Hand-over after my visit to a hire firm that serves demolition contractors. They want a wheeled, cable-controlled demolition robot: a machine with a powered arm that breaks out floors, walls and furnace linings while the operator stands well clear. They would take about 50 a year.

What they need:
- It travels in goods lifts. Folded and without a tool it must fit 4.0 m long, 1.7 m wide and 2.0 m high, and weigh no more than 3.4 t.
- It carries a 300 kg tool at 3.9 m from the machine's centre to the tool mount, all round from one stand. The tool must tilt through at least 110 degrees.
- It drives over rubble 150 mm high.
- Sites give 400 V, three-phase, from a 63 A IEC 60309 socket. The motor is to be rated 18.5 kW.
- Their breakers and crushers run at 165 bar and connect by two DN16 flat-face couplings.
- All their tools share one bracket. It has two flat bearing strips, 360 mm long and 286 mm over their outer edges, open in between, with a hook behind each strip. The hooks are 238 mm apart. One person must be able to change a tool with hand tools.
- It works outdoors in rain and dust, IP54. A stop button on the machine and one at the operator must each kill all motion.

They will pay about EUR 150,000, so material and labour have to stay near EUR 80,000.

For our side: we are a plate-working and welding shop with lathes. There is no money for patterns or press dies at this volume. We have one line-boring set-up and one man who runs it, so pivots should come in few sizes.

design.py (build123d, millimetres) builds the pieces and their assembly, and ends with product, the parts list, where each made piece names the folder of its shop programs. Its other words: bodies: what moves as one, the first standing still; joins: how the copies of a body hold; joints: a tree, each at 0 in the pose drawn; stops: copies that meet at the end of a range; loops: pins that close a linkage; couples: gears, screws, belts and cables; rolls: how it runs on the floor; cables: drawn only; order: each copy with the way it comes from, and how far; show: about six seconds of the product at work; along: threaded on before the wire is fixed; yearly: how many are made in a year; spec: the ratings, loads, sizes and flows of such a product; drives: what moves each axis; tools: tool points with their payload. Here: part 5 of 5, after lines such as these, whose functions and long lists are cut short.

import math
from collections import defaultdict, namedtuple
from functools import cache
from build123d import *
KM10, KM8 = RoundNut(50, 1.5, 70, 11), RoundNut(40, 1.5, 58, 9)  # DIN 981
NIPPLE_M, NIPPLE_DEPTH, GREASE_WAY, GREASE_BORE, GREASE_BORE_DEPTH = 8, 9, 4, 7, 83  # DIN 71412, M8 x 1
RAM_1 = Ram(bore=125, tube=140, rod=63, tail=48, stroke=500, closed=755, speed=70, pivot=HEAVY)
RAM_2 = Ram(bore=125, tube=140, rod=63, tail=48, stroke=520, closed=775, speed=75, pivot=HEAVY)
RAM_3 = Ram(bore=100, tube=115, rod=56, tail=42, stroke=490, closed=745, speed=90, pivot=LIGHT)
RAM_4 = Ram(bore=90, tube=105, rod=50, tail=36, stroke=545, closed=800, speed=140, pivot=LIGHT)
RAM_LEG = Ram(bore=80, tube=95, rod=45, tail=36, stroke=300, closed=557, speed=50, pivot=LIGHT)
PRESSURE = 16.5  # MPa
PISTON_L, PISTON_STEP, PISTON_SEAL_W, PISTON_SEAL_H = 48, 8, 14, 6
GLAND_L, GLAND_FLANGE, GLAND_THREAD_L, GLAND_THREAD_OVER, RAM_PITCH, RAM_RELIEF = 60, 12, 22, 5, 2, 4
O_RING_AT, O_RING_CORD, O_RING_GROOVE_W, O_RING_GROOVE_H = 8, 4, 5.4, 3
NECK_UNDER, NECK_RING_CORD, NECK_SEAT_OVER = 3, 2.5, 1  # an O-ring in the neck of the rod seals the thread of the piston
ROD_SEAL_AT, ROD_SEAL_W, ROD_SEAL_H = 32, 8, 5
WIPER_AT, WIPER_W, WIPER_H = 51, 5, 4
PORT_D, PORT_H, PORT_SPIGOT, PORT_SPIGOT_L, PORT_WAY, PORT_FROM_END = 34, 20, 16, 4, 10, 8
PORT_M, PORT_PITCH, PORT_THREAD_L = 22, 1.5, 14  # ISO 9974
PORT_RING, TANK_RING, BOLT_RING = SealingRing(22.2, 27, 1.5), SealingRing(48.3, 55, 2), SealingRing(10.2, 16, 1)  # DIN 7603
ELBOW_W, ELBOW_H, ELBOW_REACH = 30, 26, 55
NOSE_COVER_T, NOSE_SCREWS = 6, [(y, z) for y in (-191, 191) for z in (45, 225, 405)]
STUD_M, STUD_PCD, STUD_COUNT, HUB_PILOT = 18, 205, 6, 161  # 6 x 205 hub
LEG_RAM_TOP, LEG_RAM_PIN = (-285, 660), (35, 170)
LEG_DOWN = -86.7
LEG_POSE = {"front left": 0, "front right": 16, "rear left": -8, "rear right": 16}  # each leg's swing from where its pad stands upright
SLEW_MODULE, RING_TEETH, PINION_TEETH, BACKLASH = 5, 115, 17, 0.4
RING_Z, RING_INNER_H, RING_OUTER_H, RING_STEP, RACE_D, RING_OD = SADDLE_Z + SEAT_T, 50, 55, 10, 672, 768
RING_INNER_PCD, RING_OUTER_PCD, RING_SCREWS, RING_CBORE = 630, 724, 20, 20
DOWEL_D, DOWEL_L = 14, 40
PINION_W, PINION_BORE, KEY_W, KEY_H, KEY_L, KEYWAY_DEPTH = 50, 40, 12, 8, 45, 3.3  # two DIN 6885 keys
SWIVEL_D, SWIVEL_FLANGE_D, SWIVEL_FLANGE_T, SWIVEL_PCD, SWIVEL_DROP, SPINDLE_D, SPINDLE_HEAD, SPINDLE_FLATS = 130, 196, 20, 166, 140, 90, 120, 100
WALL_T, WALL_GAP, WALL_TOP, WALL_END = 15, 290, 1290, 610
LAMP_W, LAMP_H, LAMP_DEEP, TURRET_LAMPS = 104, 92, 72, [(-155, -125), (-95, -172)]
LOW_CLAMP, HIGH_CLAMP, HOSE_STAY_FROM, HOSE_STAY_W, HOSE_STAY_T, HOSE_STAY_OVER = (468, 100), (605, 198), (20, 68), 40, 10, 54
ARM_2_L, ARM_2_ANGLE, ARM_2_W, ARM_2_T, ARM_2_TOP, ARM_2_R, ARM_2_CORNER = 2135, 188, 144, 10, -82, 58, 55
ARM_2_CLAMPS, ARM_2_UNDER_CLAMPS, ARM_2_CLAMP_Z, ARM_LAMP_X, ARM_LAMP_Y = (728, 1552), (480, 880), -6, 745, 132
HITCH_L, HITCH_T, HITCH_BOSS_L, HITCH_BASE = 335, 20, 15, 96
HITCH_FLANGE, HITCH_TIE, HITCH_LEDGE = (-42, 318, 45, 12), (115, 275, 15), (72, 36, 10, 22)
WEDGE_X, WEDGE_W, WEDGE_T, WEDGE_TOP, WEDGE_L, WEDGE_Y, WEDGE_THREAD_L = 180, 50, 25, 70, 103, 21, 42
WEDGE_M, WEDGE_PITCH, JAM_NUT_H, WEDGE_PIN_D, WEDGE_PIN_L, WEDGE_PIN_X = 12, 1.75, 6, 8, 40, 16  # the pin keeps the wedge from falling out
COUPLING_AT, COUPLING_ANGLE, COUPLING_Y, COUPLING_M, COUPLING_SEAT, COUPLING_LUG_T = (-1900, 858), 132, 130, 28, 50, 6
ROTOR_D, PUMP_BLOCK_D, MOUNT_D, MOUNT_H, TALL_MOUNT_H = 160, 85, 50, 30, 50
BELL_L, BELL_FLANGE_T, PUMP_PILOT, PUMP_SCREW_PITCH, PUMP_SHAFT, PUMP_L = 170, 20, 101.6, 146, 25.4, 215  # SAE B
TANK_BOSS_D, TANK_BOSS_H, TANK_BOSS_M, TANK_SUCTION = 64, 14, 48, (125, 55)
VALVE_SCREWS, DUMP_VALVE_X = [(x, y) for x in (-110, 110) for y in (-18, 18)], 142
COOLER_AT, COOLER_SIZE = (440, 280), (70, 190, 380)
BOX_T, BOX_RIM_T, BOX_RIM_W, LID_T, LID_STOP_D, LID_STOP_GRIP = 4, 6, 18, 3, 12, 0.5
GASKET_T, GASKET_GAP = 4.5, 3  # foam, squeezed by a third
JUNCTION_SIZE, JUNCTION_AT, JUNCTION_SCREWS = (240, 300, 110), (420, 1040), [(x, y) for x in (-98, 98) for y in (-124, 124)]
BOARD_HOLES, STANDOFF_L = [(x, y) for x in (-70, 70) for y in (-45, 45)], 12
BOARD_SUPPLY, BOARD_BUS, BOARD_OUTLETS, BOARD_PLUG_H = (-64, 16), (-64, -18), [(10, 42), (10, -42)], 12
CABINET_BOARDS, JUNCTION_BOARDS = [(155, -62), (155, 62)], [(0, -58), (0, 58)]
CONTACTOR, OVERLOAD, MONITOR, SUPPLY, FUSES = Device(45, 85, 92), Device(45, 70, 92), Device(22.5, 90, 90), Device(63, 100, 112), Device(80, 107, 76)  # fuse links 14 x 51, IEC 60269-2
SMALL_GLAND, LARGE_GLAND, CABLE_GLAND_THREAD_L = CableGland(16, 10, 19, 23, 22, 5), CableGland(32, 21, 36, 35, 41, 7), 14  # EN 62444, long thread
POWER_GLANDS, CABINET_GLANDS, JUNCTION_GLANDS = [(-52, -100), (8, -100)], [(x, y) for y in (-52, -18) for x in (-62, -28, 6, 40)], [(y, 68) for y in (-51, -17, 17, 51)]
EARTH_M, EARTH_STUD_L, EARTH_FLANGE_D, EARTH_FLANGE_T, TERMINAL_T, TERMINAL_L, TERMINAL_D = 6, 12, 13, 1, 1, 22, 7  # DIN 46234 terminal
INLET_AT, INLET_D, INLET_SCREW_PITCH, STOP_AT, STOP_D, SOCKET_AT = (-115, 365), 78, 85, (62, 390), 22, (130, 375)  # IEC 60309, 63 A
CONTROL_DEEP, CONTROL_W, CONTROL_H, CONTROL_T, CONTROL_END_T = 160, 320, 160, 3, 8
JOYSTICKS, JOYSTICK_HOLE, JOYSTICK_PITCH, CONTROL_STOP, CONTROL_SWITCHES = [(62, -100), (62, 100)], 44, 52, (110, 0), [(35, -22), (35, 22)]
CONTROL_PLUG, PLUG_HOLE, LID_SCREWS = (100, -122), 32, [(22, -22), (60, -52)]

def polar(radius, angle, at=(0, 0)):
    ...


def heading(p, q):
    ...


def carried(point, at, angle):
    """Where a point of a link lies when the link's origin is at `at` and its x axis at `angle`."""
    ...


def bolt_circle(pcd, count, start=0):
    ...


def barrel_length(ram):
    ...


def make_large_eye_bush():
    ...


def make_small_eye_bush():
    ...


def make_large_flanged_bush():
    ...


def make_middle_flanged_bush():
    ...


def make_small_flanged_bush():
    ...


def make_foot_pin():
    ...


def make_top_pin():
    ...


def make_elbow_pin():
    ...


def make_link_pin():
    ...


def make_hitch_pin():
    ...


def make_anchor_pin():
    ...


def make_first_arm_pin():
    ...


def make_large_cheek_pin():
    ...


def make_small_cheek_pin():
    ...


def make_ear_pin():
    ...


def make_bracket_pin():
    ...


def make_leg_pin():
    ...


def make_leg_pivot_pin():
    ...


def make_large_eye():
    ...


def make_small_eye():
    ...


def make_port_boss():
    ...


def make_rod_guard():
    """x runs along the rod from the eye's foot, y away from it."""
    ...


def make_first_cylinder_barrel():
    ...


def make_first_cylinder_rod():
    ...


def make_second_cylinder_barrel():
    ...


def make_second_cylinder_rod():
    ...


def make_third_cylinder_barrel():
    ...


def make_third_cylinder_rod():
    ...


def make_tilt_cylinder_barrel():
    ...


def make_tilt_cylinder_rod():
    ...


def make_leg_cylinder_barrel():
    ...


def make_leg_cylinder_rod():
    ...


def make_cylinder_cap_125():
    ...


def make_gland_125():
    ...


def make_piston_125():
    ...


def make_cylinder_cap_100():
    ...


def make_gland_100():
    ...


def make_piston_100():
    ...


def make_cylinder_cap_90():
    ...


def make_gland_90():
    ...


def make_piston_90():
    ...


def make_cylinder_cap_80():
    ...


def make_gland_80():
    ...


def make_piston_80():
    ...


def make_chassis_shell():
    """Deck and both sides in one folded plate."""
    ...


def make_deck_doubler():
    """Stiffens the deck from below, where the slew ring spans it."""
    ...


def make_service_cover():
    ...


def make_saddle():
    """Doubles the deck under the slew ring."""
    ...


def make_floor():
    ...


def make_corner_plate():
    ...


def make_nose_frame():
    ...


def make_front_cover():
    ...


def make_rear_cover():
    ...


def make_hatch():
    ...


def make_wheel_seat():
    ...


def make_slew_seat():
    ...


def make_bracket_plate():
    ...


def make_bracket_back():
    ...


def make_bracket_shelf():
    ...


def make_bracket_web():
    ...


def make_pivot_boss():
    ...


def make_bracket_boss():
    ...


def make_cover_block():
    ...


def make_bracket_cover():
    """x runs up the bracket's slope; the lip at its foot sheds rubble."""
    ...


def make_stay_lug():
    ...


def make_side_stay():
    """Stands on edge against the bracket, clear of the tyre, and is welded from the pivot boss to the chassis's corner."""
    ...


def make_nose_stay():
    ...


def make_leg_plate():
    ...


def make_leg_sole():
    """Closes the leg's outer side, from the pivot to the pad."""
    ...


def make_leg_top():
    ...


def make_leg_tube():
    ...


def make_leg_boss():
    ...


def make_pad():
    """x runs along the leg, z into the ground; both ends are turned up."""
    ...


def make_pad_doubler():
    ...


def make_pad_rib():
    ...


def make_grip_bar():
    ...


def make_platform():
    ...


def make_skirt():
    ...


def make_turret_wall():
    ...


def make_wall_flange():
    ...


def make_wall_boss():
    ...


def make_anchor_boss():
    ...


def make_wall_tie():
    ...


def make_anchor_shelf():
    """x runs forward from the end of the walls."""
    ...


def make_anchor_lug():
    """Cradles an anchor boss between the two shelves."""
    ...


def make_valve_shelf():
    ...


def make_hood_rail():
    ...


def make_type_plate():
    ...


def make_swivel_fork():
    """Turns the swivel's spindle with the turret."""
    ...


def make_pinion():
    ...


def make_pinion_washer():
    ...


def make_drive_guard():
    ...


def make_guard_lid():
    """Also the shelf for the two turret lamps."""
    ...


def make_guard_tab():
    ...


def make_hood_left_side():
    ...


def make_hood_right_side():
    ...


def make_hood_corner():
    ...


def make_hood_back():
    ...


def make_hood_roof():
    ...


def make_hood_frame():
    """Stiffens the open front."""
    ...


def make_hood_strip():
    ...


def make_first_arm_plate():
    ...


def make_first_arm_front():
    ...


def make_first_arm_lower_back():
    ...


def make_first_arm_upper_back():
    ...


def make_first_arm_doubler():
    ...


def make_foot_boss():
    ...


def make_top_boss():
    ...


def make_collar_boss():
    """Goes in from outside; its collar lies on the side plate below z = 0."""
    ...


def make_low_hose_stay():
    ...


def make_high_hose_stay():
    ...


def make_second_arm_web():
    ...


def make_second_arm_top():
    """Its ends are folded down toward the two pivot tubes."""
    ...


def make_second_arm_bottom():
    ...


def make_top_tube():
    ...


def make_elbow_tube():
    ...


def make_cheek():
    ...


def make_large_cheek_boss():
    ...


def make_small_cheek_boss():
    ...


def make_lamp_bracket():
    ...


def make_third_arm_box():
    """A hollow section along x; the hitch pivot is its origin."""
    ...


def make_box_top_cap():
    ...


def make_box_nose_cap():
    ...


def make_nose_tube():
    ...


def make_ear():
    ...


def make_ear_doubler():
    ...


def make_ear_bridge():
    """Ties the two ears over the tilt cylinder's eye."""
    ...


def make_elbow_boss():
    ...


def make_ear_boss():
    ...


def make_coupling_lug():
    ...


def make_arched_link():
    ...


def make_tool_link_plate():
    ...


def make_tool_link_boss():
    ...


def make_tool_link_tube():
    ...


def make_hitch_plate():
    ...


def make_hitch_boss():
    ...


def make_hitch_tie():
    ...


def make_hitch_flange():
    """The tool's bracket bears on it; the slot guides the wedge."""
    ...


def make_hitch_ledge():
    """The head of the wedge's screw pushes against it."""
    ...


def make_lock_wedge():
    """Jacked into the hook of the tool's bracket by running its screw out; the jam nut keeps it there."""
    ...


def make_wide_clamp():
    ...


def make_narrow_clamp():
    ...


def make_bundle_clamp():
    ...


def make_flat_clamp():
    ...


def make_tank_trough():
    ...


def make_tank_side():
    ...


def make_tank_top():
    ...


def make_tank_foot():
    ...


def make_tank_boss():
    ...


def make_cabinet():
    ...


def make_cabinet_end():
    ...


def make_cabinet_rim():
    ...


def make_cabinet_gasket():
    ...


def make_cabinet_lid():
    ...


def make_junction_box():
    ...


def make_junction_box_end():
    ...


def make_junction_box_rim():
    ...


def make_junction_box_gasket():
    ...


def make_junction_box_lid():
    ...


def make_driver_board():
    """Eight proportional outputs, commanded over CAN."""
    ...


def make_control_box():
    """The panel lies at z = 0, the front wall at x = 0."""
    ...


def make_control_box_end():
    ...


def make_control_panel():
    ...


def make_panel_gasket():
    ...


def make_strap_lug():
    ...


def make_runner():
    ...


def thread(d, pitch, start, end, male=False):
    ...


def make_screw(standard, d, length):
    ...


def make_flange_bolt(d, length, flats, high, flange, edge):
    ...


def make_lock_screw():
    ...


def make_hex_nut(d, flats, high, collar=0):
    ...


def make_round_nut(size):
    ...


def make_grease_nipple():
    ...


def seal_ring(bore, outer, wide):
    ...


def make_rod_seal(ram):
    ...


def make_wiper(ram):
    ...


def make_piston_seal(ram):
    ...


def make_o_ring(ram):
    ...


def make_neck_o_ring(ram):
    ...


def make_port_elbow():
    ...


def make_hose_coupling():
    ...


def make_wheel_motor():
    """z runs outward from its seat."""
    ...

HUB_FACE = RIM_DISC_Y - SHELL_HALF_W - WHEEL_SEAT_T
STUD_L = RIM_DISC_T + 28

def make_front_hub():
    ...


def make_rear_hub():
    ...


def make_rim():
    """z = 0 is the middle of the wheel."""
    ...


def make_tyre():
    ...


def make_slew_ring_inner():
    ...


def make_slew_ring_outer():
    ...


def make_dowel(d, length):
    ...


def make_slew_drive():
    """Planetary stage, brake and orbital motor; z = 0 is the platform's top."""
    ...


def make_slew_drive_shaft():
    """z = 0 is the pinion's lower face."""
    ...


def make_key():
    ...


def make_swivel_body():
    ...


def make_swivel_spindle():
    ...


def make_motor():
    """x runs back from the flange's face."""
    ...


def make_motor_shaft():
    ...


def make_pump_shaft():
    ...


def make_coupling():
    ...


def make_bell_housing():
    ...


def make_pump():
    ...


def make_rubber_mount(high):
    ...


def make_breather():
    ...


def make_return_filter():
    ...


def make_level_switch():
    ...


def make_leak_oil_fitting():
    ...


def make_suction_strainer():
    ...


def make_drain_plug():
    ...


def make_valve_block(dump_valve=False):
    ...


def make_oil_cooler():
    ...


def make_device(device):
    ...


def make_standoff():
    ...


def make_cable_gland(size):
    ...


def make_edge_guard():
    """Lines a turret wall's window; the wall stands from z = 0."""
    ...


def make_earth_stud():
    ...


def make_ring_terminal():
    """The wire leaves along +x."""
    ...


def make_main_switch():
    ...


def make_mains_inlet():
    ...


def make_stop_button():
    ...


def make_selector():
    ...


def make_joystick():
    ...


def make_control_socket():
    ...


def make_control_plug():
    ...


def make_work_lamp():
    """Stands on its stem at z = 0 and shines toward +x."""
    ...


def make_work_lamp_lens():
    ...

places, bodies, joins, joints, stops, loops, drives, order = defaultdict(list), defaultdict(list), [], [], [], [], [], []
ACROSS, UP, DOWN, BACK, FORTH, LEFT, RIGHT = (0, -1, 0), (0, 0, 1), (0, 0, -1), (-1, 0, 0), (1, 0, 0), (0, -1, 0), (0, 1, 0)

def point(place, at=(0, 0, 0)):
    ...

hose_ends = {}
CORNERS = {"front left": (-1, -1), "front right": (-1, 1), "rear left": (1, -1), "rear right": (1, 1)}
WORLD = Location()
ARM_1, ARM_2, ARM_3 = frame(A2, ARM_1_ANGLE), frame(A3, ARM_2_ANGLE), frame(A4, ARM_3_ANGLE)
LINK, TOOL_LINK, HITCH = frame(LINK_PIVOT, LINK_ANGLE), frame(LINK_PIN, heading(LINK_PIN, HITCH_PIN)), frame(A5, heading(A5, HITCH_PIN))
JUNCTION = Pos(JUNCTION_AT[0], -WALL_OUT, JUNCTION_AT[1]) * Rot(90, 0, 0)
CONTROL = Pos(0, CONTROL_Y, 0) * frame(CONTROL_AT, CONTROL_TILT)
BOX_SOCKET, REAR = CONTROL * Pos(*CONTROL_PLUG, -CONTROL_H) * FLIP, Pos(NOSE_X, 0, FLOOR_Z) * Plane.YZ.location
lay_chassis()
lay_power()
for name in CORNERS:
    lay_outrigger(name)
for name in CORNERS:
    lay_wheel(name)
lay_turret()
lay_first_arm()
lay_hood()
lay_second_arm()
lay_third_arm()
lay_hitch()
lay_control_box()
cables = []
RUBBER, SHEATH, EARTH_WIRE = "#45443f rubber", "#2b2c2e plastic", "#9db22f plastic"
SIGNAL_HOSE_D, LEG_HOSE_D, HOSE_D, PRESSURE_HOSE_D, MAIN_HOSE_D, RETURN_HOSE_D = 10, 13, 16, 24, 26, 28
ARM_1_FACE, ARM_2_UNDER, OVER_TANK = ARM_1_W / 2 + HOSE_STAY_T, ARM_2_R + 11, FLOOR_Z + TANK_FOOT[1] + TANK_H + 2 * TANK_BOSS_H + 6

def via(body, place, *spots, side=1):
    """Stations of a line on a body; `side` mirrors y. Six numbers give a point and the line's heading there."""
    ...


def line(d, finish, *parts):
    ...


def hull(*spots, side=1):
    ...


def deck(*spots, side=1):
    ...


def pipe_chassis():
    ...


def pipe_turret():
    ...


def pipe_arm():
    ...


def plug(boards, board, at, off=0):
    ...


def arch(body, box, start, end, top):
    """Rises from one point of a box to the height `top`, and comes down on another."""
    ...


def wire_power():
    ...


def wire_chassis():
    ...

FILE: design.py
def wire_turret():
    on, tip, board = "turret", JUNCTION_SIZE[0] / 2 + SMALL_GLAND.high, lambda *where: plug(JUNCTION_BOARDS, *where)

    def through(end, gland, to):
        y, z = JUNCTION_GLANDS[gland]
        inner = (end * (JUNCTION_SIZE[0] / 2 - CABLE_GLAND_THREAD_L), y)
        way = heading(inner, to)
        crest = [(*polar(to[2] - z, way, to), z, *polar(1, way), 0)] if math.dist(inner, to[:2]) > 2 * (z - to[2]) else []
        return via(on, JUNCTION, (end * tip, y, z, -end, 0, 0), (*inner, z, -end, 0, 0), *crest, (*to, *DOWN))

    def down_behind(gland):
        y, z = JUNCTION_GLANDS[gland]
        return via(on, JUNCTION, (tip + 44 - 4 * gland, y + 42, z + 8 * gland - 14, *LEFT))

    line(10, SHEATH, deck((SPINDLE_D / 2, 0, 945, *FORTH), (150, -50, 950), (200, -150, 955), (228, -210, 978)), through(-1, 0, board(0, BOARD_SUPPLY)))
    line(5, SHEATH, through(-1, 0, board(0, BOARD_BUS, -6))[1:])  # the slip ring's CAN pair
    line(7, SHEATH, arch(on, JUNCTION, board(0, BOARD_SUPPLY, 6), board(1, BOARD_SUPPLY), 90))
    line(5, SHEATH, arch(on, JUNCTION, board(0, BOARD_BUS), board(1, BOARD_BUS), 52))
    for k, (x, y, outlet) in enumerate([(545, -84, (0, BOARD_OUTLETS[1])), (552, 0, (0, BOARD_OUTLETS[0])), (559, 84, (1, BOARD_OUTLETS[1]))]):  # looms of the valve coils
        line(8, SHEATH, deck((x, y, 1354, *UP), (x + 12, y - 35, 1400), (590, -175 - 6 * k, 1345)), down_behind(k), through(1, k, board(*outlet)))
    line(7, SHEATH, deck((COOLER_AT[0] - 95, COOLER_AT[1], 990, *BACK), (305, 280, 1040), (320, 225, 1250), (355, 120, 1315), (355, -150, 1322), (430, -235, 1275), (570, -238, 1225)),
         down_behind(3), through(1, 3, board(1, BOARD_OUTLETS[0], 12)))  # fan
    for k, start in enumerate([[(-161, -366, 1075, *FORTH), (-120, -420, 1085), (-200, -470, 1040)], [(-190, -402, 975, *BACK), (-240, -425, 962)]]):  # the turret lamps; the spare length hangs in a loop
        sag = [(-251, -470 + 12 * k, 948 - 30 * k), (-236, -465, 836 + 15 * k), (-151, -460, 775 + 45 * k), (-61, -455, 814 + 30 * k)]
        line(10, SHEATH, deck(*start, *sag, (-25, -420 - 12 * k, 919), (10, -380, 1000), (150, -285, 1025 + 20 * k)), through(-1, 1 + k, board(1, BOARD_OUTLETS[0], 2 - 10 * k)))
    line(8, SHEATH, via("second arm", ARM_2, (ARM_LAMP_X - LAMP_DEEP / 2, -ARM_LAMP_Y, ARM_2_R + 45, *BACK), (620, -85, 85), (400, -75, 95), (285, -130, 100), (190, -205, 55)),  # the arm's lamp; it follows the hoses' loop round the top pivot
         via("first arm", WORLD, (20, -238, 1700), (58, -234, 1615), (-70, -226, 1535), (-205, -208, 1585)),
         via("first arm", ARM_1, (HIGH_CLAMP[0], -ARM_1_FACE - 22, HIGH_CLAMP[1] + 14, -1, 0, -0.35), (LOW_CLAMP[0], -ARM_1_FACE - 33, LOW_CLAMP[1] + 19, *BACK), (290, -205, 135)),
         deck((-485, -275, 945), (-395, -295, 870), (-300, -298, 900), (-225, -298, 1010), (-80, -298, 1130), (90, -290, 1125)), through(-1, 3, board(1, BOARD_OUTLETS[0], -16)))


def wire_control_box():
    on, floor = "control box", MAIN_HOSE_D / 2 + 1
    line(MAIN_HOSE_D, "#6b675c rubber", via(on, BOX_SOCKET, (0, 0, 150, *UP)),
         hull((-425, -470, 675), (-345, -590, 590), (-313, -632, 420), (-312, -635, 243), (-290, -650, 90), (-232, -710, floor + 6), (-140, -820, floor), (-20, -868, floor), (155, -882, floor), (360, -885, floor), (551, -900, floor),
              (800, -820, floor), (1020, -450, floor), (1250, -100, 40), (1360, 80, 300), (1240, 120, 560)), via("chassis", REAR, (*SOCKET_AT, NOSE_COVER_T + 150, *DOWN)))
    for k, (at, deep) in enumerate([*((at, 60) for at in JOYSTICKS), *((at, 47) for at in (CONTROL_STOP, *CONTROL_SWITCHES))]):
        x, y = polar(9, 72 * k, CONTROL_PLUG)
        line(4, SHEATH, via(on, CONTROL, (*at, CONTROL_T - deep, *DOWN), ((at[0] + x) / 2, (at[1] + y) / 2, -98), (x, y, 20 - CONTROL_H, *DOWN)))
    lug = CONTROL_W / 2 + CONTROL_T
    line(8, "#d9772e plastic", via(on, CONTROL, (198, -lug, -8, *LEFT)), via(on, WORLD, (-660, -455, 1075), (-700, -452, 1010), (-718, -445, 900), (-700, -425, 720), (-650, -375, 610), (-580, -364, 625), (-560, -364, 720), (-590, -290, 790), (-560, -150, 930), (-595, -70, 1050)),
         via(on, CONTROL, (198, lug, -8, *LEFT)))  # the neck strap


pipe_chassis()
pipe_turret()
pipe_arm()
wire_power()
wire_chassis()
wire_turret()
wire_control_box()


def copies(piece, shape):
    return [place * shape for place in places[piece]]


if __name__ == "__main__":
    assembly = Compound(children=[
        *copies("Floor", make_floor()),  # Floor
        *copies("Corner plate", make_corner_plate()),  # Corner plate
        *copies("Nose frame", make_nose_frame()),  # Nose frame
        *copies("Earth stud", make_earth_stud()),  # Earth stud
        *copies("Chassis shell", make_chassis_shell()),  # Chassis shell
        *copies("Deck doubler", make_deck_doubler()),  # Deck doubler
        *copies("Saddle", make_saddle()),  # Saddle
        *copies("Slew seat", make_slew_seat()),  # Slew seat
        *copies("Wheel seat", make_wheel_seat()),  # Wheel seat
        *copies("Bracket plate", make_bracket_plate()),  # Bracket plate
        *copies("Bracket back", make_bracket_back()),  # Bracket back
        *copies("Cover block", make_cover_block()),  # Cover block
        *copies("Bracket boss", make_bracket_boss()),  # Bracket boss
        *copies("Pivot boss", make_pivot_boss()),  # Pivot boss
        *copies("Stay lug", make_stay_lug()),  # Stay lug
        *copies("Bracket shelf", make_bracket_shelf()),  # Bracket shelf
        *copies("Bracket web", make_bracket_web()),  # Bracket web
        *copies("Motor", make_motor()),  # Motor
        *copies("Motor shaft", make_motor_shaft()),  # Motor shaft
        *copies("Coupling", make_coupling()),  # Coupling
        *copies("Bell housing", make_bell_housing()),  # Bell housing
        *copies("Long screw M16", make_screw("ISO4762", 16, 60)),  # Long screw M16
        *copies("Nut M16", make_hex_nut(16, 24, 14.8)),  # Nut M16
        *copies("Short screw M16", make_screw("ISO4762", 16, 40)),  # Short screw M16
        *copies("Pump", make_pump()),  # Pump
        *copies("Pump shaft", make_pump_shaft()),  # Pump shaft
        *copies("Screw M12", make_screw("ISO4762", 12, 35)),  # Screw M12
        *copies("Rubber mount", make_rubber_mount(MOUNT_H)),  # Rubber mount
        *copies("Flange bolt M10, thread lock", make_flange_bolt(10, 25, 15, 9.2, 22.3, 1.5)),  # Flange bolt M10, thread lock
        *copies("Bolt M10, thread lock", make_screw("ISO4017", 10, 25)),  # Bolt M10, thread lock
        *copies("Screw M10", make_screw("ISO4762", 10, 30)),  # Screw M10
        *copies("Tank trough", make_tank_trough()),  # Tank trough
        *copies("Tank side", make_tank_side()),  # Tank side
        *copies("Tank top", make_tank_top()),  # Tank top
        *copies("Tank foot", make_tank_foot()),  # Tank foot
        *copies("Tank boss", make_tank_boss()),  # Tank boss
        *copies("Tank sealing ring", seal_ring(*TANK_RING)),  # Tank sealing ring
        *copies("Drain plug", make_drain_plug()),  # Drain plug
        *copies("Suction strainer", make_suction_strainer()),  # Suction strainer
        *copies("Leak-oil fitting", make_leak_oil_fitting()),  # Leak-oil fitting
        *copies("Breather", make_breather()),  # Breather
        *copies("Level switch", make_level_switch()),  # Level switch
        *copies("Return filter", make_return_filter()),  # Return filter
        *copies("Service cover", make_service_cover()),  # Service cover
        *copies("Bolt M8, thread lock", make_screw("ISO4017", 8, 16)),  # Bolt M8, thread lock
        *copies("Lower valve block", make_valve_block(dump_valve=True)),  # Lower valve block
        *copies("Ring terminal", make_ring_terminal()),  # Ring terminal
        *copies("Earth nut", make_hex_nut(EARTH_M, 10, 6, 14)),  # Earth nut
        *copies("Tall rubber mount", make_rubber_mount(TALL_MOUNT_H)),  # Tall rubber mount
        *copies("Cabinet", make_cabinet()),  # Cabinet
        *copies("Cabinet end", make_cabinet_end()),  # Cabinet end
        *copies("Cabinet rim", make_cabinet_rim()),  # Cabinet rim
        *copies("Cable gland M32", make_cable_gland(LARGE_GLAND)),  # Cable gland M32
        *copies("Cable gland nut M32", make_hex_nut(LARGE_GLAND.thread, LARGE_GLAND.nut_flats, LARGE_GLAND.nut_t)),  # Cable gland nut M32
        *copies("Cable gland M16", make_cable_gland(SMALL_GLAND)),  # Cable gland M16
        *copies("Cable gland nut M16", make_hex_nut(SMALL_GLAND.thread, SMALL_GLAND.nut_flats, SMALL_GLAND.nut_t)),  # Cable gland nut M16
        *copies("Contactor", make_device(CONTACTOR)),  # Contactor
        *copies("Screw M4", make_screw("ISO7045", 4, 8)),  # Screw M4
        *copies("Overload relay", make_device(OVERLOAD)),  # Overload relay
        *copies("Fuse holder", make_device(FUSES)),  # Fuse holder
        *copies("Phase monitor", make_device(MONITOR)),  # Phase monitor
        *copies("Safety relay", make_device(MONITOR)),  # Safety relay
        *copies("Power supply", make_device(SUPPLY)),  # Power supply
        *copies("Standoff", make_standoff()),  # Standoff
        *copies("Driver board", make_driver_board()),  # Driver board
        *copies("Screw M3", make_screw("ISO7045", 3, 6)),  # Screw M3
        *copies("Bolt sealing ring", seal_ring(*BOLT_RING)),  # Bolt sealing ring
        *copies("Short bolt M10, thread lock", make_screw("ISO4017", 10, 16)),  # Short bolt M10, thread lock
        *copies("Cabinet lid", make_cabinet_lid()),  # Cabinet lid
        *copies("Cabinet gasket", make_cabinet_gasket()),  # Cabinet gasket
        *copies("Lid stop", seal_ring(6.4, LID_STOP_D, GASKET_GAP)),  # Lid stop
        *copies("Bolt M6, thread lock", make_screw("ISO4017", 6, 12)),  # Bolt M6, thread lock
        *copies("Hatch", make_hatch()),  # Hatch
        *copies("Front cover", make_front_cover()),  # Front cover
        *copies("Rear cover", make_rear_cover()),  # Rear cover
        *copies("Mains inlet", make_mains_inlet()),  # Mains inlet
        *copies("Main switch", make_main_switch()),  # Main switch
        *copies("Emergency stop", make_stop_button()),  # Emergency stop
        *copies("Switch nut", make_hex_nut(STOP_D, 26, 4)),  # Switch nut
        *copies("Control socket", make_control_socket()),  # Control socket
        *copies("Control plug", make_control_plug()),  # Control plug
        *copies("Bracket cover", make_bracket_cover()),  # Bracket cover
        *copies("Leg cylinder barrel", make_leg_cylinder_barrel()),  # Leg cylinder barrel
        *copies("Cylinder cap 80", make_cylinder_cap_80()),  # Cylinder cap 80
        *copies("Leg cylinder eye", make_small_eye()),  # Leg cylinder eye
        *copies("Leg port boss", make_port_boss()),  # Leg port boss
        *copies("Small eye bush", make_small_eye_bush()),  # Small eye bush
        *copies("Grease nipple", make_grease_nipple()),  # Grease nipple
        *copies("Leg cylinder rod", make_leg_cylinder_rod()),  # Leg cylinder rod
        *copies("Rod guard", make_rod_guard()),  # Rod guard
        *copies("Gland 80", make_gland_80()),  # Gland 80
        *copies("Rod seal 45", make_rod_seal(RAM_LEG)),  # Rod seal 45

        *copies("Wiper 45", make_wiper(RAM_LEG)),  # Wiper 45
        *copies("Gland O-ring 80", make_o_ring(RAM_LEG)),  # Gland O-ring 80
        *copies("Neck O-ring M36", make_neck_o_ring(RAM_4)),  # Neck O-ring M36
        *copies("Piston 80", make_piston_80()),  # Piston 80
        *copies("Piston seal 80", make_piston_seal(RAM_LEG)),  # Piston seal 80
        *copies("Port sealing ring", seal_ring(*PORT_RING)),  # Port sealing ring
        *copies("Port elbow", make_port_elbow()),  # Port elbow
        *copies("Leg plate", make_leg_plate()),  # Leg plate
        *copies("Leg boss", make_leg_boss()),  # Leg boss
        *copies("Leg sole", make_leg_sole()),  # Leg sole
        *copies("Leg top", make_leg_top()),  # Leg top
        *copies("Leg tube", make_leg_tube()),  # Leg tube
        *copies("Pad doubler", make_pad_doubler()),  # Pad doubler
        *copies("Pad", make_pad()),  # Pad
        *copies("Pad rib", make_pad_rib()),  # Pad rib
        *copies("Grip bar", make_grip_bar()),  # Grip bar
        *copies("Small flanged bush", make_small_flanged_bush()),  # Small flanged bush
        *copies("Leg pin", make_leg_pin()),  # Leg pin
        *copies("Lock screw", make_lock_screw()),  # Lock screw
        *copies("Bracket pin", make_bracket_pin()),  # Bracket pin
        *copies("Leg pivot pin", make_leg_pivot_pin()),  # Leg pivot pin
        *copies("Side stay", make_side_stay()),  # Side stay
        *copies("Nose stay", make_nose_stay()),  # Nose stay
        *copies("Front wheel motor", make_wheel_motor()),  # Front wheel motor
        *copies("Front hub", make_front_hub()),  # Front hub
        *copies("Rim", make_rim()),  # Rim
        *copies("Tyre", make_tyre()),  # Tyre
        *copies("Wheel nut", make_hex_nut(STUD_M, 27, 22, 40)),  # Wheel nut
        *copies("Rear wheel motor", make_wheel_motor()),  # Rear wheel motor
        *copies("Rear hub", make_rear_hub()),  # Rear hub
        *copies("Swivel body", make_swivel_body()),  # Swivel body
        *copies("Swivel spindle", make_swivel_spindle()),  # Swivel spindle
        *copies("Slew ring inner", make_slew_ring_inner()),  # Slew ring inner
        *copies("Slew ring outer", make_slew_ring_outer()),  # Slew ring outer
        *copies("Screw M16", make_screw("ISO4762", 16, 50)),  # Screw M16
        *copies("Platform", make_platform()),  # Platform
        *copies("Skirt", make_skirt()),  # Skirt
        *copies("Turret wall", make_turret_wall()),  # Turret wall
        *copies("Anchor boss", make_anchor_boss()),  # Anchor boss
        *copies("Wall tie", make_wall_tie()),  # Wall tie
        *copies("Anchor shelf", make_anchor_shelf()),  # Anchor shelf
        *copies("Valve shelf", make_valve_shelf()),  # Valve shelf
        *copies("Anchor lug", make_anchor_lug()),  # Anchor lug
        *copies("Wall boss", make_wall_boss()),  # Wall boss
        *copies("Wall flange", make_wall_flange()),  # Wall flange
        *copies("Hood rail", make_hood_rail()),  # Hood rail
        *copies("Type plate", make_type_plate()),  # Type plate
        *copies("Edge guard", make_edge_guard()),  # Edge guard
        *copies("Dowel", make_dowel(DOWEL_D, DOWEL_L)),  # Dowel
        *copies("Swivel fork", make_swivel_fork()),  # Swivel fork
        *copies("Slew drive", make_slew_drive()),  # Slew drive
        *copies("Slew drive shaft", make_slew_drive_shaft()),  # Slew drive shaft
        *copies("Key", make_key()),  # Key
        *copies("Pinion", make_pinion()),  # Pinion
        *copies("Pinion washer", make_pinion_washer()),  # Pinion washer
        *copies("Bolt M12, thread lock", make_screw("ISO4017", 12, 30)),  # Bolt M12, thread lock
        *copies("Drive guard", make_drive_guard()),  # Drive guard
        *copies("Guard lid", make_guard_lid()),  # Guard lid
        *copies("Guard tab", make_guard_tab()),  # Guard tab
        *copies("Work lamp", make_work_lamp()),  # Work lamp
        *copies("Work lamp lens", make_work_lamp_lens()),  # Work lamp lens
        *copies("Upper valve block", make_valve_block()),  # Upper valve block
        *copies("Oil cooler", make_oil_cooler()),  # Oil cooler
        *copies("Junction box", make_junction_box()),  # Junction box
        *copies("Junction box end", make_junction_box_end()),  # Junction box end
        *copies("Junction box rim", make_junction_box_rim()),  # Junction box rim
        *copies("Junction box lid", make_junction_box_lid()),  # Junction box lid
        *copies("Junction box gasket", make_junction_box_gasket()),  # Junction box gasket
        *copies("First cylinder barrel", make_first_cylinder_barrel()),  # First cylinder barrel
        *copies("Cylinder cap 125", make_cylinder_cap_125()),  # Cylinder cap 125
        *copies("Large eye", make_large_eye()),  # Large eye
        *copies("Port boss", make_port_boss()),  # Port boss
        *copies("Large eye bush", make_large_eye_bush()),  # Large eye bush
        *copies("First cylinder rod", make_first_cylinder_rod()),  # First cylinder rod
        *copies("Gland 125", make_gland_125()),  # Gland 125
        *copies("Rod seal 63", make_rod_seal(RAM_2)),  # Rod seal 63
        *copies("Wiper 63", make_wiper(RAM_2)),  # Wiper 63
        *copies("Gland O-ring 125", make_o_ring(RAM_2)),  # Gland O-ring 125
        *copies("Neck O-ring M48", make_neck_o_ring(RAM_2)),  # Neck O-ring M48
        *copies("Piston 125", make_piston_125()),  # Piston 125
        *copies("Piston seal 125", make_piston_seal(RAM_2)),  # Piston seal 125
        *copies("Anchor pin", make_anchor_pin()),  # Anchor pin
        *copies("First arm plate", make_first_arm_plate()),  # First arm plate
        *copies("First arm front", make_first_arm_front()),  # First arm front
        *copies("First arm lower back", make_first_arm_lower_back()),  # First arm lower back
        *copies("First arm upper back", make_first_arm_upper_back()),  # First arm upper back
        *copies("First arm doubler", make_first_arm_doubler()),  # First arm doubler
        *copies("Top boss", make_top_boss()),  # Top boss
        *copies("Foot boss", make_foot_boss()),  # Foot boss
        *copies("Collar boss", make_collar_boss()),  # Collar boss
        *copies("Low hose stay", make_low_hose_stay()),  # Low hose stay
        *copies("High hose stay", make_high_hose_stay()),  # High hose stay
        *copies("Large flanged bush", make_large_flanged_bush()),  # Large flanged bush
        *copies("Bundle clamp", make_bundle_clamp()),  # Bundle clamp
        *copies("Foot pin", make_foot_pin()),  # Foot pin
        *copies("Round nut KM10", make_round_nut(KM10)),  # Round nut KM10
        *copies("First arm pin", make_first_arm_pin()),  # First arm pin
        *copies("Hood roof", make_hood_roof()),  # Hood roof
        *copies("Hood back", make_hood_back()),  # Hood back
        *copies("Hood left side", make_hood_left_side()),  # Hood left side
        *copies("Hood right side", make_hood_right_side()),  # Hood right side
        *copies("Hood corner", make_hood_corner()),  # Hood corner
        *copies("Hood strip", make_hood_strip()),  # Hood strip
        *copies("Hood frame", make_hood_frame()),  # Hood frame
        *copies("Second cylinder barrel", make_second_cylinder_barrel()),  # Second cylinder barrel
        *copies("Second cylinder rod", make_second_cylinder_rod()),  # Second cylinder rod
        *copies("Second arm web", make_second_arm_web()),  # Second arm web
        *copies("Second arm top", make_second_arm_top()),  # Second arm top
        *copies("Second arm bottom", make_second_arm_bottom()),  # Second arm bottom
        *copies("Top tube", make_top_tube()),  # Top tube
        *copies("Elbow tube", make_elbow_tube()),  # Elbow tube
        *copies("Cheek", make_cheek()),  # Cheek
        *copies("Large cheek boss", make_large_cheek_boss()),  # Large cheek boss
        *copies("Small cheek boss", make_small_cheek_boss()),  # Small cheek boss
        *copies("Lamp bracket", make_lamp_bracket()),  # Lamp bracket
        *copies("Middle flanged bush", make_middle_flanged_bush()),  # Middle flanged bush
        *copies("Wide clamp", make_wide_clamp()),  # Wide clamp
        *copies("Flat clamp", make_flat_clamp()),  # Flat clamp
        *copies("Top pin", make_top_pin()),  # Top pin
        *copies("Large cheek pin", make_large_cheek_pin()),  # Large cheek pin
        *copies("Third cylinder barrel", make_third_cylinder_barrel()),  # Third cylinder barrel
        *copies("Cylinder cap 100", make_cylinder_cap_100()),  # Cylinder cap 100
        *copies("Small eye", make_small_eye()),  # Small eye
        *copies("Third cylinder rod", make_third_cylinder_rod()),  # Third cylinder rod
        *copies("Gland 100", make_gland_100()),  # Gland 100
        *copies("Rod seal 56", make_rod_seal(RAM_3)),  # Rod seal 56
        *copies("Wiper 56", make_wiper(RAM_3)),  # Wiper 56
        *copies("Gland O-ring 100", make_o_ring(RAM_3)),  # Gland O-ring 100
        *copies("Neck O-ring M42", make_neck_o_ring(RAM_3)),  # Neck O-ring M42
        *copies("Piston 100", make_piston_100()),  # Piston 100
        *copies("Piston seal 100", make_piston_seal(RAM_3)),  # Piston seal 100
        *copies("Small cheek pin", make_small_cheek_pin()),  # Small cheek pin
        *copies("Third arm box", make_third_arm_box()),  # Third arm box
        *copies("Nose tube", make_nose_tube()),  # Nose tube
        *copies("Box top cap", make_box_top_cap()),  # Box top cap
        *copies("Box nose cap", make_box_nose_cap()),  # Box nose cap
        *copies("Ear", make_ear()),  # Ear
        *copies("Ear doubler", make_ear_doubler()),  # Ear doubler
        *copies("Elbow boss", make_elbow_boss()),  # Elbow boss
        *copies("Ear boss", make_ear_boss()),  # Ear boss
        *copies("Ear bridge", make_ear_bridge()),  # Ear bridge
        *copies("Coupling lug", make_coupling_lug()),  # Coupling lug
        *copies("Hose coupling", make_hose_coupling()),  # Hose coupling
        *copies("Bulkhead nut", make_hex_nut(COUPLING_M, 36, 8)),  # Bulkhead nut
        *copies("Narrow clamp", make_narrow_clamp()),  # Narrow clamp
        *copies("Elbow pin", make_elbow_pin()),  # Elbow pin
        *copies("Round nut KM8", make_round_nut(KM8)),  # Round nut KM8
        *copies("Ear pin", make_ear_pin()),  # Ear pin
        *copies("Tilt cylinder barrel", make_tilt_cylinder_barrel()),  # Tilt cylinder barrel
        *copies("Cylinder cap 90", make_cylinder_cap_90()),  # Cylinder cap 90
        *copies("Tilt cylinder rod", make_tilt_cylinder_rod()),  # Tilt cylinder rod
        *copies("Gland 90", make_gland_90()),  # Gland 90
        *copies("Rod seal 50", make_rod_seal(RAM_4)),  # Rod seal 50
        *copies("Wiper 50", make_wiper(RAM_4)),  # Wiper 50
        *copies("Gland O-ring 90", make_o_ring(RAM_4)),  # Gland O-ring 90
        *copies("Piston 90", make_piston_90()),  # Piston 90
        *copies("Piston seal 90", make_piston_seal(RAM_4)),  # Piston seal 90
        *copies("Tool link tube", make_tool_link_tube()),  # Tool link tube
        *copies("Tool link plate", make_tool_link_plate()),  # Tool link plate
        *copies("Tool link boss", make_tool_link_boss()),  # Tool link boss
        *copies("Arched link", make_arched_link()),  # Arched link
        *copies("Link pin", make_link_pin()),  # Link pin
        *copies("Hitch tie", make_hitch_tie()),  # Hitch tie
        *copies("Hitch plate", make_hitch_plate()),  # Hitch plate
        *copies("Hitch boss", make_hitch_boss()),  # Hitch boss
        *copies("Hitch flange", make_hitch_flange()),  # Hitch flange
        *copies("Hitch ledge", make_hitch_ledge()),  # Hitch ledge
        *copies("Lock wedge", make_lock_wedge()),  # Lock wedge
        *copies("Jam nut", make_hex_nut(WEDGE_M, 18, JAM_NUT_H)),  # Jam nut
        *copies("Wedge screw", make_screw("ISO4017", WEDGE_M, 45)),  # Wedge screw
        *copies("Wedge pin", make_dowel(WEDGE_PIN_D, WEDGE_PIN_L)),  # Wedge pin
        *copies("Hitch pin", make_hitch_pin()),  # Hitch pin
        *copies("Control box", make_control_box()),  # Control box
        *copies("Control box end", make_control_box_end()),  # Control box end
        *copies("Strap lug", make_strap_lug()),  # Strap lug
        *copies("Runner", make_runner()),  # Runner
        *copies("Long screw M4", make_screw("ISO7045", 4, 16)),  # Long screw M4
        *copies("Nut M4", make_hex_nut(4, 7, 5)),  # Nut M4
        *copies("Control panel", make_control_panel()),  # Control panel
        *copies("Panel gasket", make_panel_gasket()),  # Panel gasket
        *copies("Joystick", make_joystick()),  # Joystick
        *copies("Selector switch", make_selector()),  # Selector switch
        *copies("Screw M5", make_screw("ISO7045", 5, 10)),  # Screw M5
    ])


# ======== The product ========

YELLOW, DARK, RED, GREY, WORN = "#d8b928 paint", "#34363c paint", "#9a5238 paint", "#8b8d88 paint", "#5c5950 paint"
S355, S235, ALLOY, ALUMINIUM = "structural steel S355", "mild steel S235", "alloy steel 42CrMo4", "aluminium 5052-H32"
RAMS = {"First cylinder": RAM_1, "Second cylinder": RAM_2, "Third cylinder": RAM_3, "Tilt cylinder": RAM_4, "Leg cylinder": RAM_LEG}
BAR = round(10 * PRESSURE)
BORES = (RAM_2, RAM_3, RAM_4, RAM_LEG)
MADE = [
    (S355, DARK, "Floor, Corner plate, Nose frame, Chassis shell, Deck doubler, Saddle, Slew seat, Wheel seat, Bracket plate, Bracket back, Cover block, Bracket boss, Pivot boss, Stay lug, Bracket shelf, Bracket web, Side stay, Nose stay"),
    (S355, DARK, "Tool link tube, Tool link plate, Tool link boss, Hitch tie, Hitch plate, Hitch boss, Hitch flange, Hitch ledge, Lock wedge"),
    (S235, DARK, "Hatch, Service cover, Front cover, Rear cover, Tank trough, Tank side, Tank top, Tank foot, Tank boss"),
    (S235, GREY, "Bracket cover, Rod guard, Cabinet, Cabinet end, Cabinet rim, Cabinet lid, Junction box, Junction box end, Junction box rim, Junction box lid"),
    (S355, RED, "Leg plate, Leg boss, Leg sole, Leg top, Leg tube, Pad doubler, Pad, Pad rib, Grip bar"),
    (S355, YELLOW, "Platform, Turret wall, Anchor boss, Anchor shelf, Anchor lug, Wall tie, Valve shelf, Wall boss, Wall flange, Hood rail, Swivel fork, Large eye, Small eye, Port boss, Arched link"),
    (S355, YELLOW, "First arm plate, First arm front, First arm lower back, First arm upper back, First arm doubler, Top boss, Foot boss, Collar boss, Low hose stay, High hose stay"),
    (S355, YELLOW, "Second arm web, Second arm top, Second arm bottom, Top tube, Elbow tube, Cheek, Large cheek boss, Small cheek boss, Lamp bracket"),
    (S355, YELLOW, "Third arm box, Nose tube, Box top cap, Box nose cap, Ear, Ear doubler, Ear bridge, Elbow boss, Ear boss, Coupling lug"),
    (S235, YELLOW, "Skirt, Drive guard, Guard lid, Guard tab, Hood roof, Hood back, Hood left side, Hood right side, Hood corner, Hood strip, Hood frame, Wide clamp, Narrow clamp, Bundle clamp, Flat clamp"),
    (S355, YELLOW, ", ".join([f"{kind} barrel" for kind in RAMS] + [f"Cylinder cap {ram.bore}" for ram in BORES])),
    (S355, "chrome", ", ".join(f"{kind} rod" for kind in RAMS)),
    ("ductile iron", YELLOW, ", ".join(f"Gland {ram.bore}" for ram in BORES)),
    ("ductile iron", "ductile iron", ", ".join(f"Piston {ram.bore}" for ram in BORES)),
    (ALLOY, WORN, "Top pin, Elbow pin, Link pin, Hitch pin, Bracket pin, Leg pivot pin"),
    (ALLOY, RED, "Leg pin"),
    (ALLOY, YELLOW, "Foot pin, Anchor pin, First arm pin, Large cheek pin, Small cheek pin, Ear pin"),
    ("phosphor bronze", "bronze", "Large eye bush, Small eye bush, Large flanged bush, Middle flanged bush, Small flanged bush"),
    ("case-hardening steel 16MnCr5", "steel", "Pinion"),
    (S355, "zinc steel", "Pinion washer"),
    ("foam", "black rubber", "Cabinet gasket, Junction box gasket, Panel gasket"),
    (ALUMINIUM, YELLOW, "Control box, Control box end, Strap lug, Runner"),
    (ALUMINIUM, "#6fae62 paint", "Control panel"),
    (ALUMINIUM, "aluminium", "Type plate"),
    ("FR4", "green plastic", "Driver board"),
]
pieces = {name: {"folder": name.lower().replace(" ", "_"), "material": material, "finish": finish} for material, finish, names in MADE for name in names.split(", ")}

# The outriggers' cylinders have the chassis's colour.
pieces |= {"Leg cylinder eye": dict(pieces["Small eye"]), "Leg port boss": dict(pieces["Port boss"])}
for name in ("Leg cylinder eye", "Leg port boss", "Leg cylinder barrel", f"Cylinder cap {RAM_LEG.bore}", f"Gland {RAM_LEG.bore}"):
    pieces[name]["finish"] = DARK

# Threads where two made pieces screw together.
for kind, ram in RAMS.items():
    top = barrel_length(ram)
    pieces[f"{kind} barrel"]["threads"] = [thread(ram.bore + GLAND_THREAD_OVER, RAM_PITCH, (0, 0, top), (0, 0, top - GLAND_THREAD_L))]
    pieces[f"{kind} rod"]["threads"] = [thread(ram.tail, RAM_PITCH, (0, 0, 0), (0, 0, PISTON_L - 2 - RAM_RELIEF), True)]
    pieces[f"Gland {ram.bore}"]["threads"] = [thread(ram.bore + GLAND_THREAD_OVER, RAM_PITCH, (0, 0, GLAND_L - GLAND_FLANGE - GLAND_THREAD_L), (0, 0, GLAND_L - GLAND_FLANGE - RAM_RELIEF), True)]
    pieces[f"Piston {ram.bore}"]["threads"] = [thread(ram.tail, RAM_PITCH, (0, 0, PISTON_L), (0, 0, 0))]
pieces["Lock wedge"]["threads"] = [thread(WEDGE_M, WEDGE_PITCH, (0, 0, WEDGE_T / 2), (0, WEDGE_THREAD_L, WEDGE_T / 2))]


def bought(name, material, finish, grams, threads=()):
    return {"bought": name, "material": material, "finish": finish, "grams": grams, **({"threads": list(threads)} if threads else {})}


def tapped(d, pitch, spots, start, end, male=False):
    return [thread(d, pitch, (*at, start), (*at, end), male) for at in spots]


def tapped_along_x(d, pitch, spots, start, end):
    return [thread(d, pitch, (start, *at), (end, *at)) for at in spots]


ONE = [(0, 0)]
WHEEL_MOTOR = "hydraulic wheel motor 630 cm3, spring-applied brake 2000 N m, hub 6 x 205 on taper roller bearings, "
WHEEL = "wheel 23 x 8.5-12, lugged tyre on a steel rim, 1400 kg"
SLEW_RING = "four-point ball slewing bearing 672, sealed, 115 internal teeth of module 5"
SLEW_DRIVE = "hydraulic slew motor 100 cm3 with planetary gearbox 4:1, crossover relief and spring-applied brake 1200 N m"
SWIVEL = "oil swivel, 4 passages, with slip ring 8 x 20 A"
MOTOR = "IEC induction motor 160L B35, 18.5 kW, 1460 rpm, 400 V, with thermistor"
PUMP = "load-sensing axial piston pump 45 cm3, SAE B, with suction elbow, set to 165 bar"
VALVES = "proportional valve block, 6 sections, 24 V 1 A coils, with relief and load-holding valves "
LAMP = "work lamp 24 V 55 W, IP67"
STUDS = tapped(STUD_M, 1.5, bolt_circle(STUD_PCD, STUD_COUNT), HUB_FACE, HUB_FACE + STUD_L, True)
IN_TANK = tapped(TANK_BOSS_M, 2, ONE, 0, -TANK_BOSS_H - TANK_RING.thick, True)
IN_PANEL = tapped(STOP_D, 1, ONE, 0, -14, True)
# Every screw is tightened to torque and set with locking compound, unless its nut locks.
pieces |= {name: {"bought": standard, "finish": "zinc flake steel"} for name, standard in {
    "Long screw M16": "ISO4762 M16x60", "Nut M16": "ISO4032 M16",
    "Screw M16": "ISO4762 M16x50", "Short screw M16": "ISO4762 M16x40", "Screw M12": "ISO4762 M12x35", "Screw M10": "ISO4762 M10x30", "Lock screw": "ISO4026 M12x20", "Wedge screw": "ISO4017 M12x45", "Jam nut": "ISO4035 M12",
    "Bolt M12, thread lock": "ISO4017 M12x30", "Bolt M10, thread lock": "ISO4017 M10x25", "Short bolt M10, thread lock": "ISO4017 M10x16", "Bolt M8, thread lock": "ISO4017 M8x16", "Bolt M6, thread lock": "ISO4017 M6x12",
    "Screw M5": "ISO7045 M5x10", "Screw M4": "ISO7045 M4x8", "Long screw M4": "ISO7045 M4x16", "Nut M4": "ISO10511 M4", "Screw M3": "ISO7045 M3x6"}.items()}
pieces |= {
    "Round nut KM10": bought("slotted round nut DIN 981 KM10, self-locking", "steel", "blackened steel", 150, tapped(KM10.thread, KM10.pitch, ONE, 0, KM10.thick)),
    "Round nut KM8": bought("slotted round nut DIN 981 KM8, self-locking", "steel", "blackened steel", 90, tapped(KM8.thread, KM8.pitch, ONE, 0, KM8.thick)),
    "Wheel nut": bought("flanged wheel nut M18 x 1.5", "steel", "#9c8420 paint", 105, tapped(STUD_M, 1.5, ONE, 0, 22)),
    "Flange bolt M10, thread lock": bought("hex flange bolt M10 x 25, class 8.8, zinc plated, DIN 6921", "steel", "zinc steel", 30, tapped(10, 1.5, ONE, -3, -25, True)),
    "Switch nut": bought("lock nut M22 x 1", "brass", "nickel", 7, tapped(STOP_D, 1, ONE, 0, 4)),
    "Grease nipple": bought("cone-head grease nipple M8 x 1", "zinc steel", "zinc steel", 4.4, tapped(NIPPLE_M, 1, ONE, -5.5, 0, True)),
    "Dowel": {"bought": f"ISO2338 {DOWEL_D}x{DOWEL_L}", "finish": "stainless steel"},
    "Wedge pin": {"bought": f"ISO2338 {WEDGE_PIN_D}x{WEDGE_PIN_L}", "finish": "stainless steel"},
    "Key": bought(f"parallel key DIN 6885 A {KEY_W} x {KEY_H} x {KEY_L}", ALLOY, "steel", 32),
    "Port elbow": bought("banjo elbow M22 x 1.5 with hose-burst valve", "steel", "zinc steel", 210, tapped(PORT_M, PORT_PITCH, ONE, 0, -PORT_THREAD_L, True)),
    "Front wheel motor": bought(WHEEL_MOTOR + "broad cap", "cast iron", DARK, 33000),
    "Front hub": bought(WHEEL_MOTOR + "broad cap", "steel", "#a88f2a paint", 14000, STUDS),
    "Rear wheel motor": bought(WHEEL_MOTOR + "cone cap", "cast iron", DARK, 33000),
    "Rear hub": bought(WHEEL_MOTOR + "cone cap", "steel", "#a88f2a paint", 13000, STUDS),
    "Rim": bought(WHEEL, "steel", "#c2a325 paint", 13000),
    "Tyre": bought(WHEEL, "rubber", "#37332f rubber", 37000),
    "Slew ring inner": bought(SLEW_RING, "steel", "steel", 35000),
    "Slew ring outer": bought(SLEW_RING, "steel", "steel", 44000, tapped(16, 2, bolt_circle(RING_OUTER_PCD, RING_SCREWS), RING_STEP + RING_OUTER_H, RING_STEP + RING_OUTER_H - 34)),
    "Slew drive": bought(SLEW_DRIVE, "cast iron", DARK, 27000),
    "Slew drive shaft": bought(SLEW_DRIVE, "steel", "steel", 1600, tapped(12, 1.75, ONE, 1, 32)),
    "Swivel body": bought(SWIVEL, "steel", DARK, 13000),
    "Swivel spindle": bought(SWIVEL, "steel", "steel", 17000),
    "Motor": bought(MOTOR, "cast iron", "#3d5f86 paint", 104000),
    "Motor shaft": bought(MOTOR, "steel", "steel", 36000),
    "Pump": bought(PUMP, "cast iron", "black paint", 20000),
    "Pump shaft": bought(PUMP, "steel", "steel", 3000),
    "Coupling": bought("jaw coupling size 42, bores 42 and 25.4, keyed", "steel", "steel", 3800),
    "Bell housing": bought("bell housing 350 to SAE B", "aluminium", "aluminium", 6000, tapped_along_x(12, 1.75, bolt_circle(PUMP_SCREW_PITCH, 2), -BELL_L, 24 - BELL_L)),
    "Breather": bought("filler breather M48 x 2", "steel", "black plastic", 300, IN_TANK),
    "Return filter": bought("in-tank return filter 10 um, 100 l/min, with clogging indicator", "aluminium", "aluminium", 1200, IN_TANK),
    "Level switch": bought("oil level and temperature switch 24 V", "brass", "brass", 400, IN_TANK),
    "Leak-oil fitting": bought("tank fitting M48 x 2 with dip pipe", "steel", "zinc steel", 550, IN_TANK),
    "Drain plug": bought("magnetic drain plug M48 x 2", "steel", "zinc steel", 330, IN_TANK),
    "Suction strainer": bought("suction strainer M48 x 2 with swivel elbow DN32", "steel", "zinc steel", 600, IN_TANK),
    "Lower valve block": bought(VALVES + "and a dump valve", "cast iron", "#4a4d52 paint", 24500, tapped(10, 1.5, VALVE_SCREWS, 0, 20)),
    "Upper valve block": bought(VALVES + "and a shut end plate", "cast iron", "#4a4d52 paint", 24000, tapped(10, 1.5, VALVE_SCREWS, 0, 20)),
    "Oil cooler": bought("oil cooler 100 l/min with fan 24 V 90 W", "aluminium", "black paint", 9000),
    "Contactor": bought("contactor 3-pole 38 A with auxiliary break contact, coil 24 V 5 W", "PA6-GF30 V0", "light grey plastic", 550),
    "Overload relay": bought("overload relay 17 to 25 A with thermistor input", "PA6-GF30 V0", "light grey plastic", 250),
    "Main switch": bought("main switch 3-pole 63 A 400 V, reversing 1-0-2, flange mounted, lockable", "PA6-GF30 V0", "red plastic", 380),
    "Fuse holder": bought("fuse holder 3-pole 14 x 51 with fuses 50 A", "PA6-GF30 V0", "light grey plastic", 400),
    "Phase monitor": bought("phase sequence monitor 400 V, fused", "PA6-GF30 V0", "light grey plastic", 130),
    "Safety relay": bought("safety relay 24 V, two channels", "PA6-GF30 V0", "yellow plastic", 190),
    "Power supply": bought("power supply 400 V to 24 V 20 A, 480 W, fused", "aluminium", "aluminium", 1100),
    "Standoff": bought("hexagon standoff M3 x 12 with a stud of 4", "brass", "brass", 2.5, tapped(3, 0.5, ONE, 0, -BOX_T, True) + tapped(3, 0.5, ONE, STANDOFF_L, STANDOFF_L - 7)),
    "Lid stop": bought(f"spacer {LID_STOP_D} x 6.4 x {GASKET_GAP}", "steel", "zinc steel", 1.9),
    "Edge guard": bought(f"edge protector for {WALL_T} mm plate, closed to a ring", "rubber EPDM", "black rubber", 40),
    "Earth stud": bought(f"earthing weld stud M{EARTH_M} x {EARTH_STUD_L}, flange {EARTH_FLANGE_D}", "steel", "copper", 3.4, tapped(EARTH_M, 1, ONE, EARTH_FLANGE_T + TERMINAL_T, EARTH_STUD_L, True)),
    "Ring terminal": bought(f"ring terminal DIN 46234 for M{EARTH_M}", "copper", "tin", 2.5),
    "Earth nut": bought(f"serrated flange nut DIN 6923 M{EARTH_M}", "steel", "zinc steel", 3.3, tapped(EARTH_M, 1, ONE, 0, 6)),
    "Mains inlet": bought("appliance inlet IEC 60309, 63 A, 400 V, 3P+N+E", "PA6", "red plastic", 600),
    "Emergency stop": bought("emergency stop button 22 mm, head 40, 2 NC", "PA6", "red plastic", 60, IN_PANEL),
    "Selector switch": bought("selector switch 22 mm, 24 V", "PA6", "black plastic", 45, IN_PANEL),
    "Joystick": bought("two-axis joystick with thumb switches, CAN, 24 V", "PA6-GF30", "black plastic", 350),
    "Hose coupling": bought("flat-face quick coupling DN16 with dust cap", "steel", "zinc steel", 750, tapped(COUPLING_M, 1.5, ONE, 25, COUPLING_SEAT, True)),
    "Bulkhead nut": bought("bulkhead nut M28 x 1.5", "steel", "zinc steel", 32, tapped(COUPLING_M, 1.5, ONE, 0, 8)),
    "Control socket": bought("circular connector M32, 7 poles, flange socket", "aluminium", "nickel", 70, tapped(PLUG_HOLE, 1.5, ONE, 12, 28, True)),
    "Control plug": bought("circular connector M32, 7 poles, cable plug", "aluminium", "nickel", 190, tapped(PLUG_HOLE, 1.5, ONE, 12, 28)),
    "Work lamp": bought(LAMP, "PA6-GF30", "#3a3632 plastic", 450, tapped(8, 1.25, ONE, 0, 14)),
    "Work lamp lens": bought(LAMP, "glass", "#f2ecd8 plastic", 50),
}
for name, high, grams in (("Rubber mount", MOUNT_H, 150), ("Tall rubber mount", TALL_MOUNT_H, 195)):
    pieces[name] = bought(f"bonded mount {MOUNT_D} x {high} M10, two tapped holes", "steel and NBR", "black rubber", grams, tapped(10, 1.5, ONE, 0, 12) + tapped(10, 1.5, ONE, high, high - 12))
for name, ring, grams in (("Port", PORT_RING, 2.5), ("Tank", TANK_RING, 9.7), ("Bolt", BOLT_RING, 1.1)):
    pieces[f"{name} sealing ring"] = bought(f"sealing ring DIN 7603 A {int(ring.bore)} x {ring.outer} x {ring.thick}", "copper", "copper", grams)
for size, grams in ((SMALL_GLAND, 8), (LARGE_GLAND, 36)):
    pieces[f"Cable gland M{size.thread}"] = bought(f"cable gland M{size.thread} x 1.5, long thread, IP68, with strain relief", "PA6", "light grey plastic", grams, tapped(size.thread, 1.5, ONE, 0, -CABLE_GLAND_THREAD_L, True))
    pieces[f"Cable gland nut M{size.thread}"] = bought(f"lock nut M{size.thread} x 1.5", "PA6-GF30", "light grey plastic", grams / 6, tapped(size.thread, 1.5, ONE, 0, size.nut_t))
for ram in BORES:
    pieces[f"Neck O-ring M{ram.tail}"] = bought(f"O-ring {ram.tail - NECK_UNDER} x {NECK_RING_CORD}, NBR 90", "rubber NBR", "black rubber", 0.8)
    pieces[f"Rod seal {ram.rod}"] = bought(f"rod seal {ram.rod} x {ram.rod + 2 * ROD_SEAL_H} x {ROD_SEAL_W - 1}", "TPU", "blue plastic", 9)
    pieces[f"Wiper {ram.rod}"] = bought(f"wiper {ram.rod} x {ram.rod + 2 * WIPER_H} x {WIPER_W - 1}", "rubber NBR", "black rubber", 4)
    pieces[f"Piston seal {ram.bore}"] = bought(f"piston seal {ram.bore} x {ram.bore - 2 * PISTON_SEAL_H} x {PISTON_SEAL_W - 1}", "rubber NBR", "black rubber", 28)
    pieces[f"Gland O-ring {ram.bore}"] = bought(f"O-ring {ram.bore - 2 * O_RING_GROOVE_H:g} x {O_RING_CORD}, NBR 90", "rubber NBR", "black rubber", 4)


def pad_down(corner):
    """The stroke that sets an outrigger's pad on the floor."""
    down, drawn = (math.dist(LEG_RAM_TOP, carried(LEG_RAM_PIN, (0, 0), turn)) for turn in (LEG_DOWN, LEG_POSE[corner]))
    return round(down - drawn)


product = {
    "name": "Remote-controlled demolition robot",
    "yearly": 50,
    "pieces": pieces,
    "bodies": dict(bodies),
    "joins": joins,
    "joints": joints,
    "stops": stops,
    "loops": loops,
    "couples": [{"follows": "slew pinion", "drive": "slew", "ratio": -RING_TEETH / PINION_TEETH, "between": ["Pinion-1", "Slew ring inner-1"]}],
    "drives": drives,
    "tools": [{"on": "Hitch tie-1", "at": point(HITCH, (sum(HITCH_TIE[:2]) / 2, 0, HITCH_BASE - 6)), "payload_kg": 300}],
    "rolls": {"along": [-1, 0, 0], "wheels": [[f"{corner} wheel", f"Tyre-{k + 1}"] for k, corner in enumerate(CORNERS)]},
    # Oil: tank, pump (65 l/min, 165 bar), lower valve block, swivel, upper valve block, cooler, swivel, lower valve block, return filter. A signal line runs from both blocks to the pump.
    # Rail 400 V, three phases, from the inlet (4 x 10 mm2): reversing main switch, fuses 50 A, star-delta contactors, overload relay, motor (35 A; 7 x 4 mm2, and 2 x 1 for its thermistor).
    #   Star and delta lock each other out by their break contacts.
    #   The phase monitor bars the start until the main switch is turned to the right side. Cabinet, lid, motor, chassis and rear cover each have an earth wire on a stud.
    # Rail 24 V, 20 A, from the power supply: through the safety relay to the cabinet's two driver boards, and straight through the slip ring to the turret's two.
    # Cabinet boards: 12 coils of the lower valve block (1 A each) by three looms; its dump valve (1 A); 3 contactor coils (0.2 A); inputs for the oil level and temperature switch.
    # Turret boards: 12 coils of the upper valve block (1 A each) by three looms; the cooler's fan (3.8 A) and three lamps (2.3 A each), a cable each.
    # CAN is one line: joysticks, control cable, the bus plugs of the cabinet's two boards, a pair in the slip ring's cable, the bus plugs of the turret's two. The joysticks have their 24 V from the first cabinet board.
    # Brakes: those of the wheels and the slew are sprung, and lifted by their motor's own oil; the cylinders are held by load-holding valves.
    # Stop buttons: the one on the rear cover by its own cable, the one on the control box through the control cable (24 V, CAN, two stop channels);
    #   both open the safety relay, which drops the contactors and opens the dump valve, so that no drive has oil.
    "cables": cables,
    "order": order,
    "show": [
        {"move": {"take control box": 800}, "seconds": 0.5},
        {"move": {"pump": 720, "roll": 500, "third cylinder stroke": 90, "second cylinder stroke": 110}, "seconds": 1},
        {"move": {f"{corner} cylinder stroke": pad_down(corner) for corner in CORNERS}, "seconds": 1},
        {"move": {"first cylinder stroke": 260, "second cylinder stroke": 470, "third cylinder stroke": 370, "tilt cylinder stroke": 90, "slew": 40}, "seconds": 1.5},
        {"move": {"first cylinder stroke": 400, "second cylinder stroke": 400, "third cylinder stroke": 270, "tilt cylinder stroke": 380, "slew": -20}, "seconds": 1.5},
        {"move": {"first cylinder stroke": 230, "second cylinder stroke": 260, "third cylinder stroke": 120, "tilt cylinder stroke": 60}, "seconds": 1},
    ],
    "spec": {"grams": 3050000, "volts": 400, "watts": 18500, "ip": 54, "use": "outdoor",
             "loads": [{"in": f"{kind} barrel-1", "bar": BAR} for kind in RAMS],
             "flows": [{"of": "oil", "bar": BAR, "in": point(elbow, (ELBOW_REACH - 3, 0, 11)), "out": point(elbow, (0, 0, -PORT_RING.thick - PORT_H - PORT_SPIGOT_L)), "bore": PORT_WAY - 2} for _, elbow in hose_ends["tilt cylinder"]]},
}
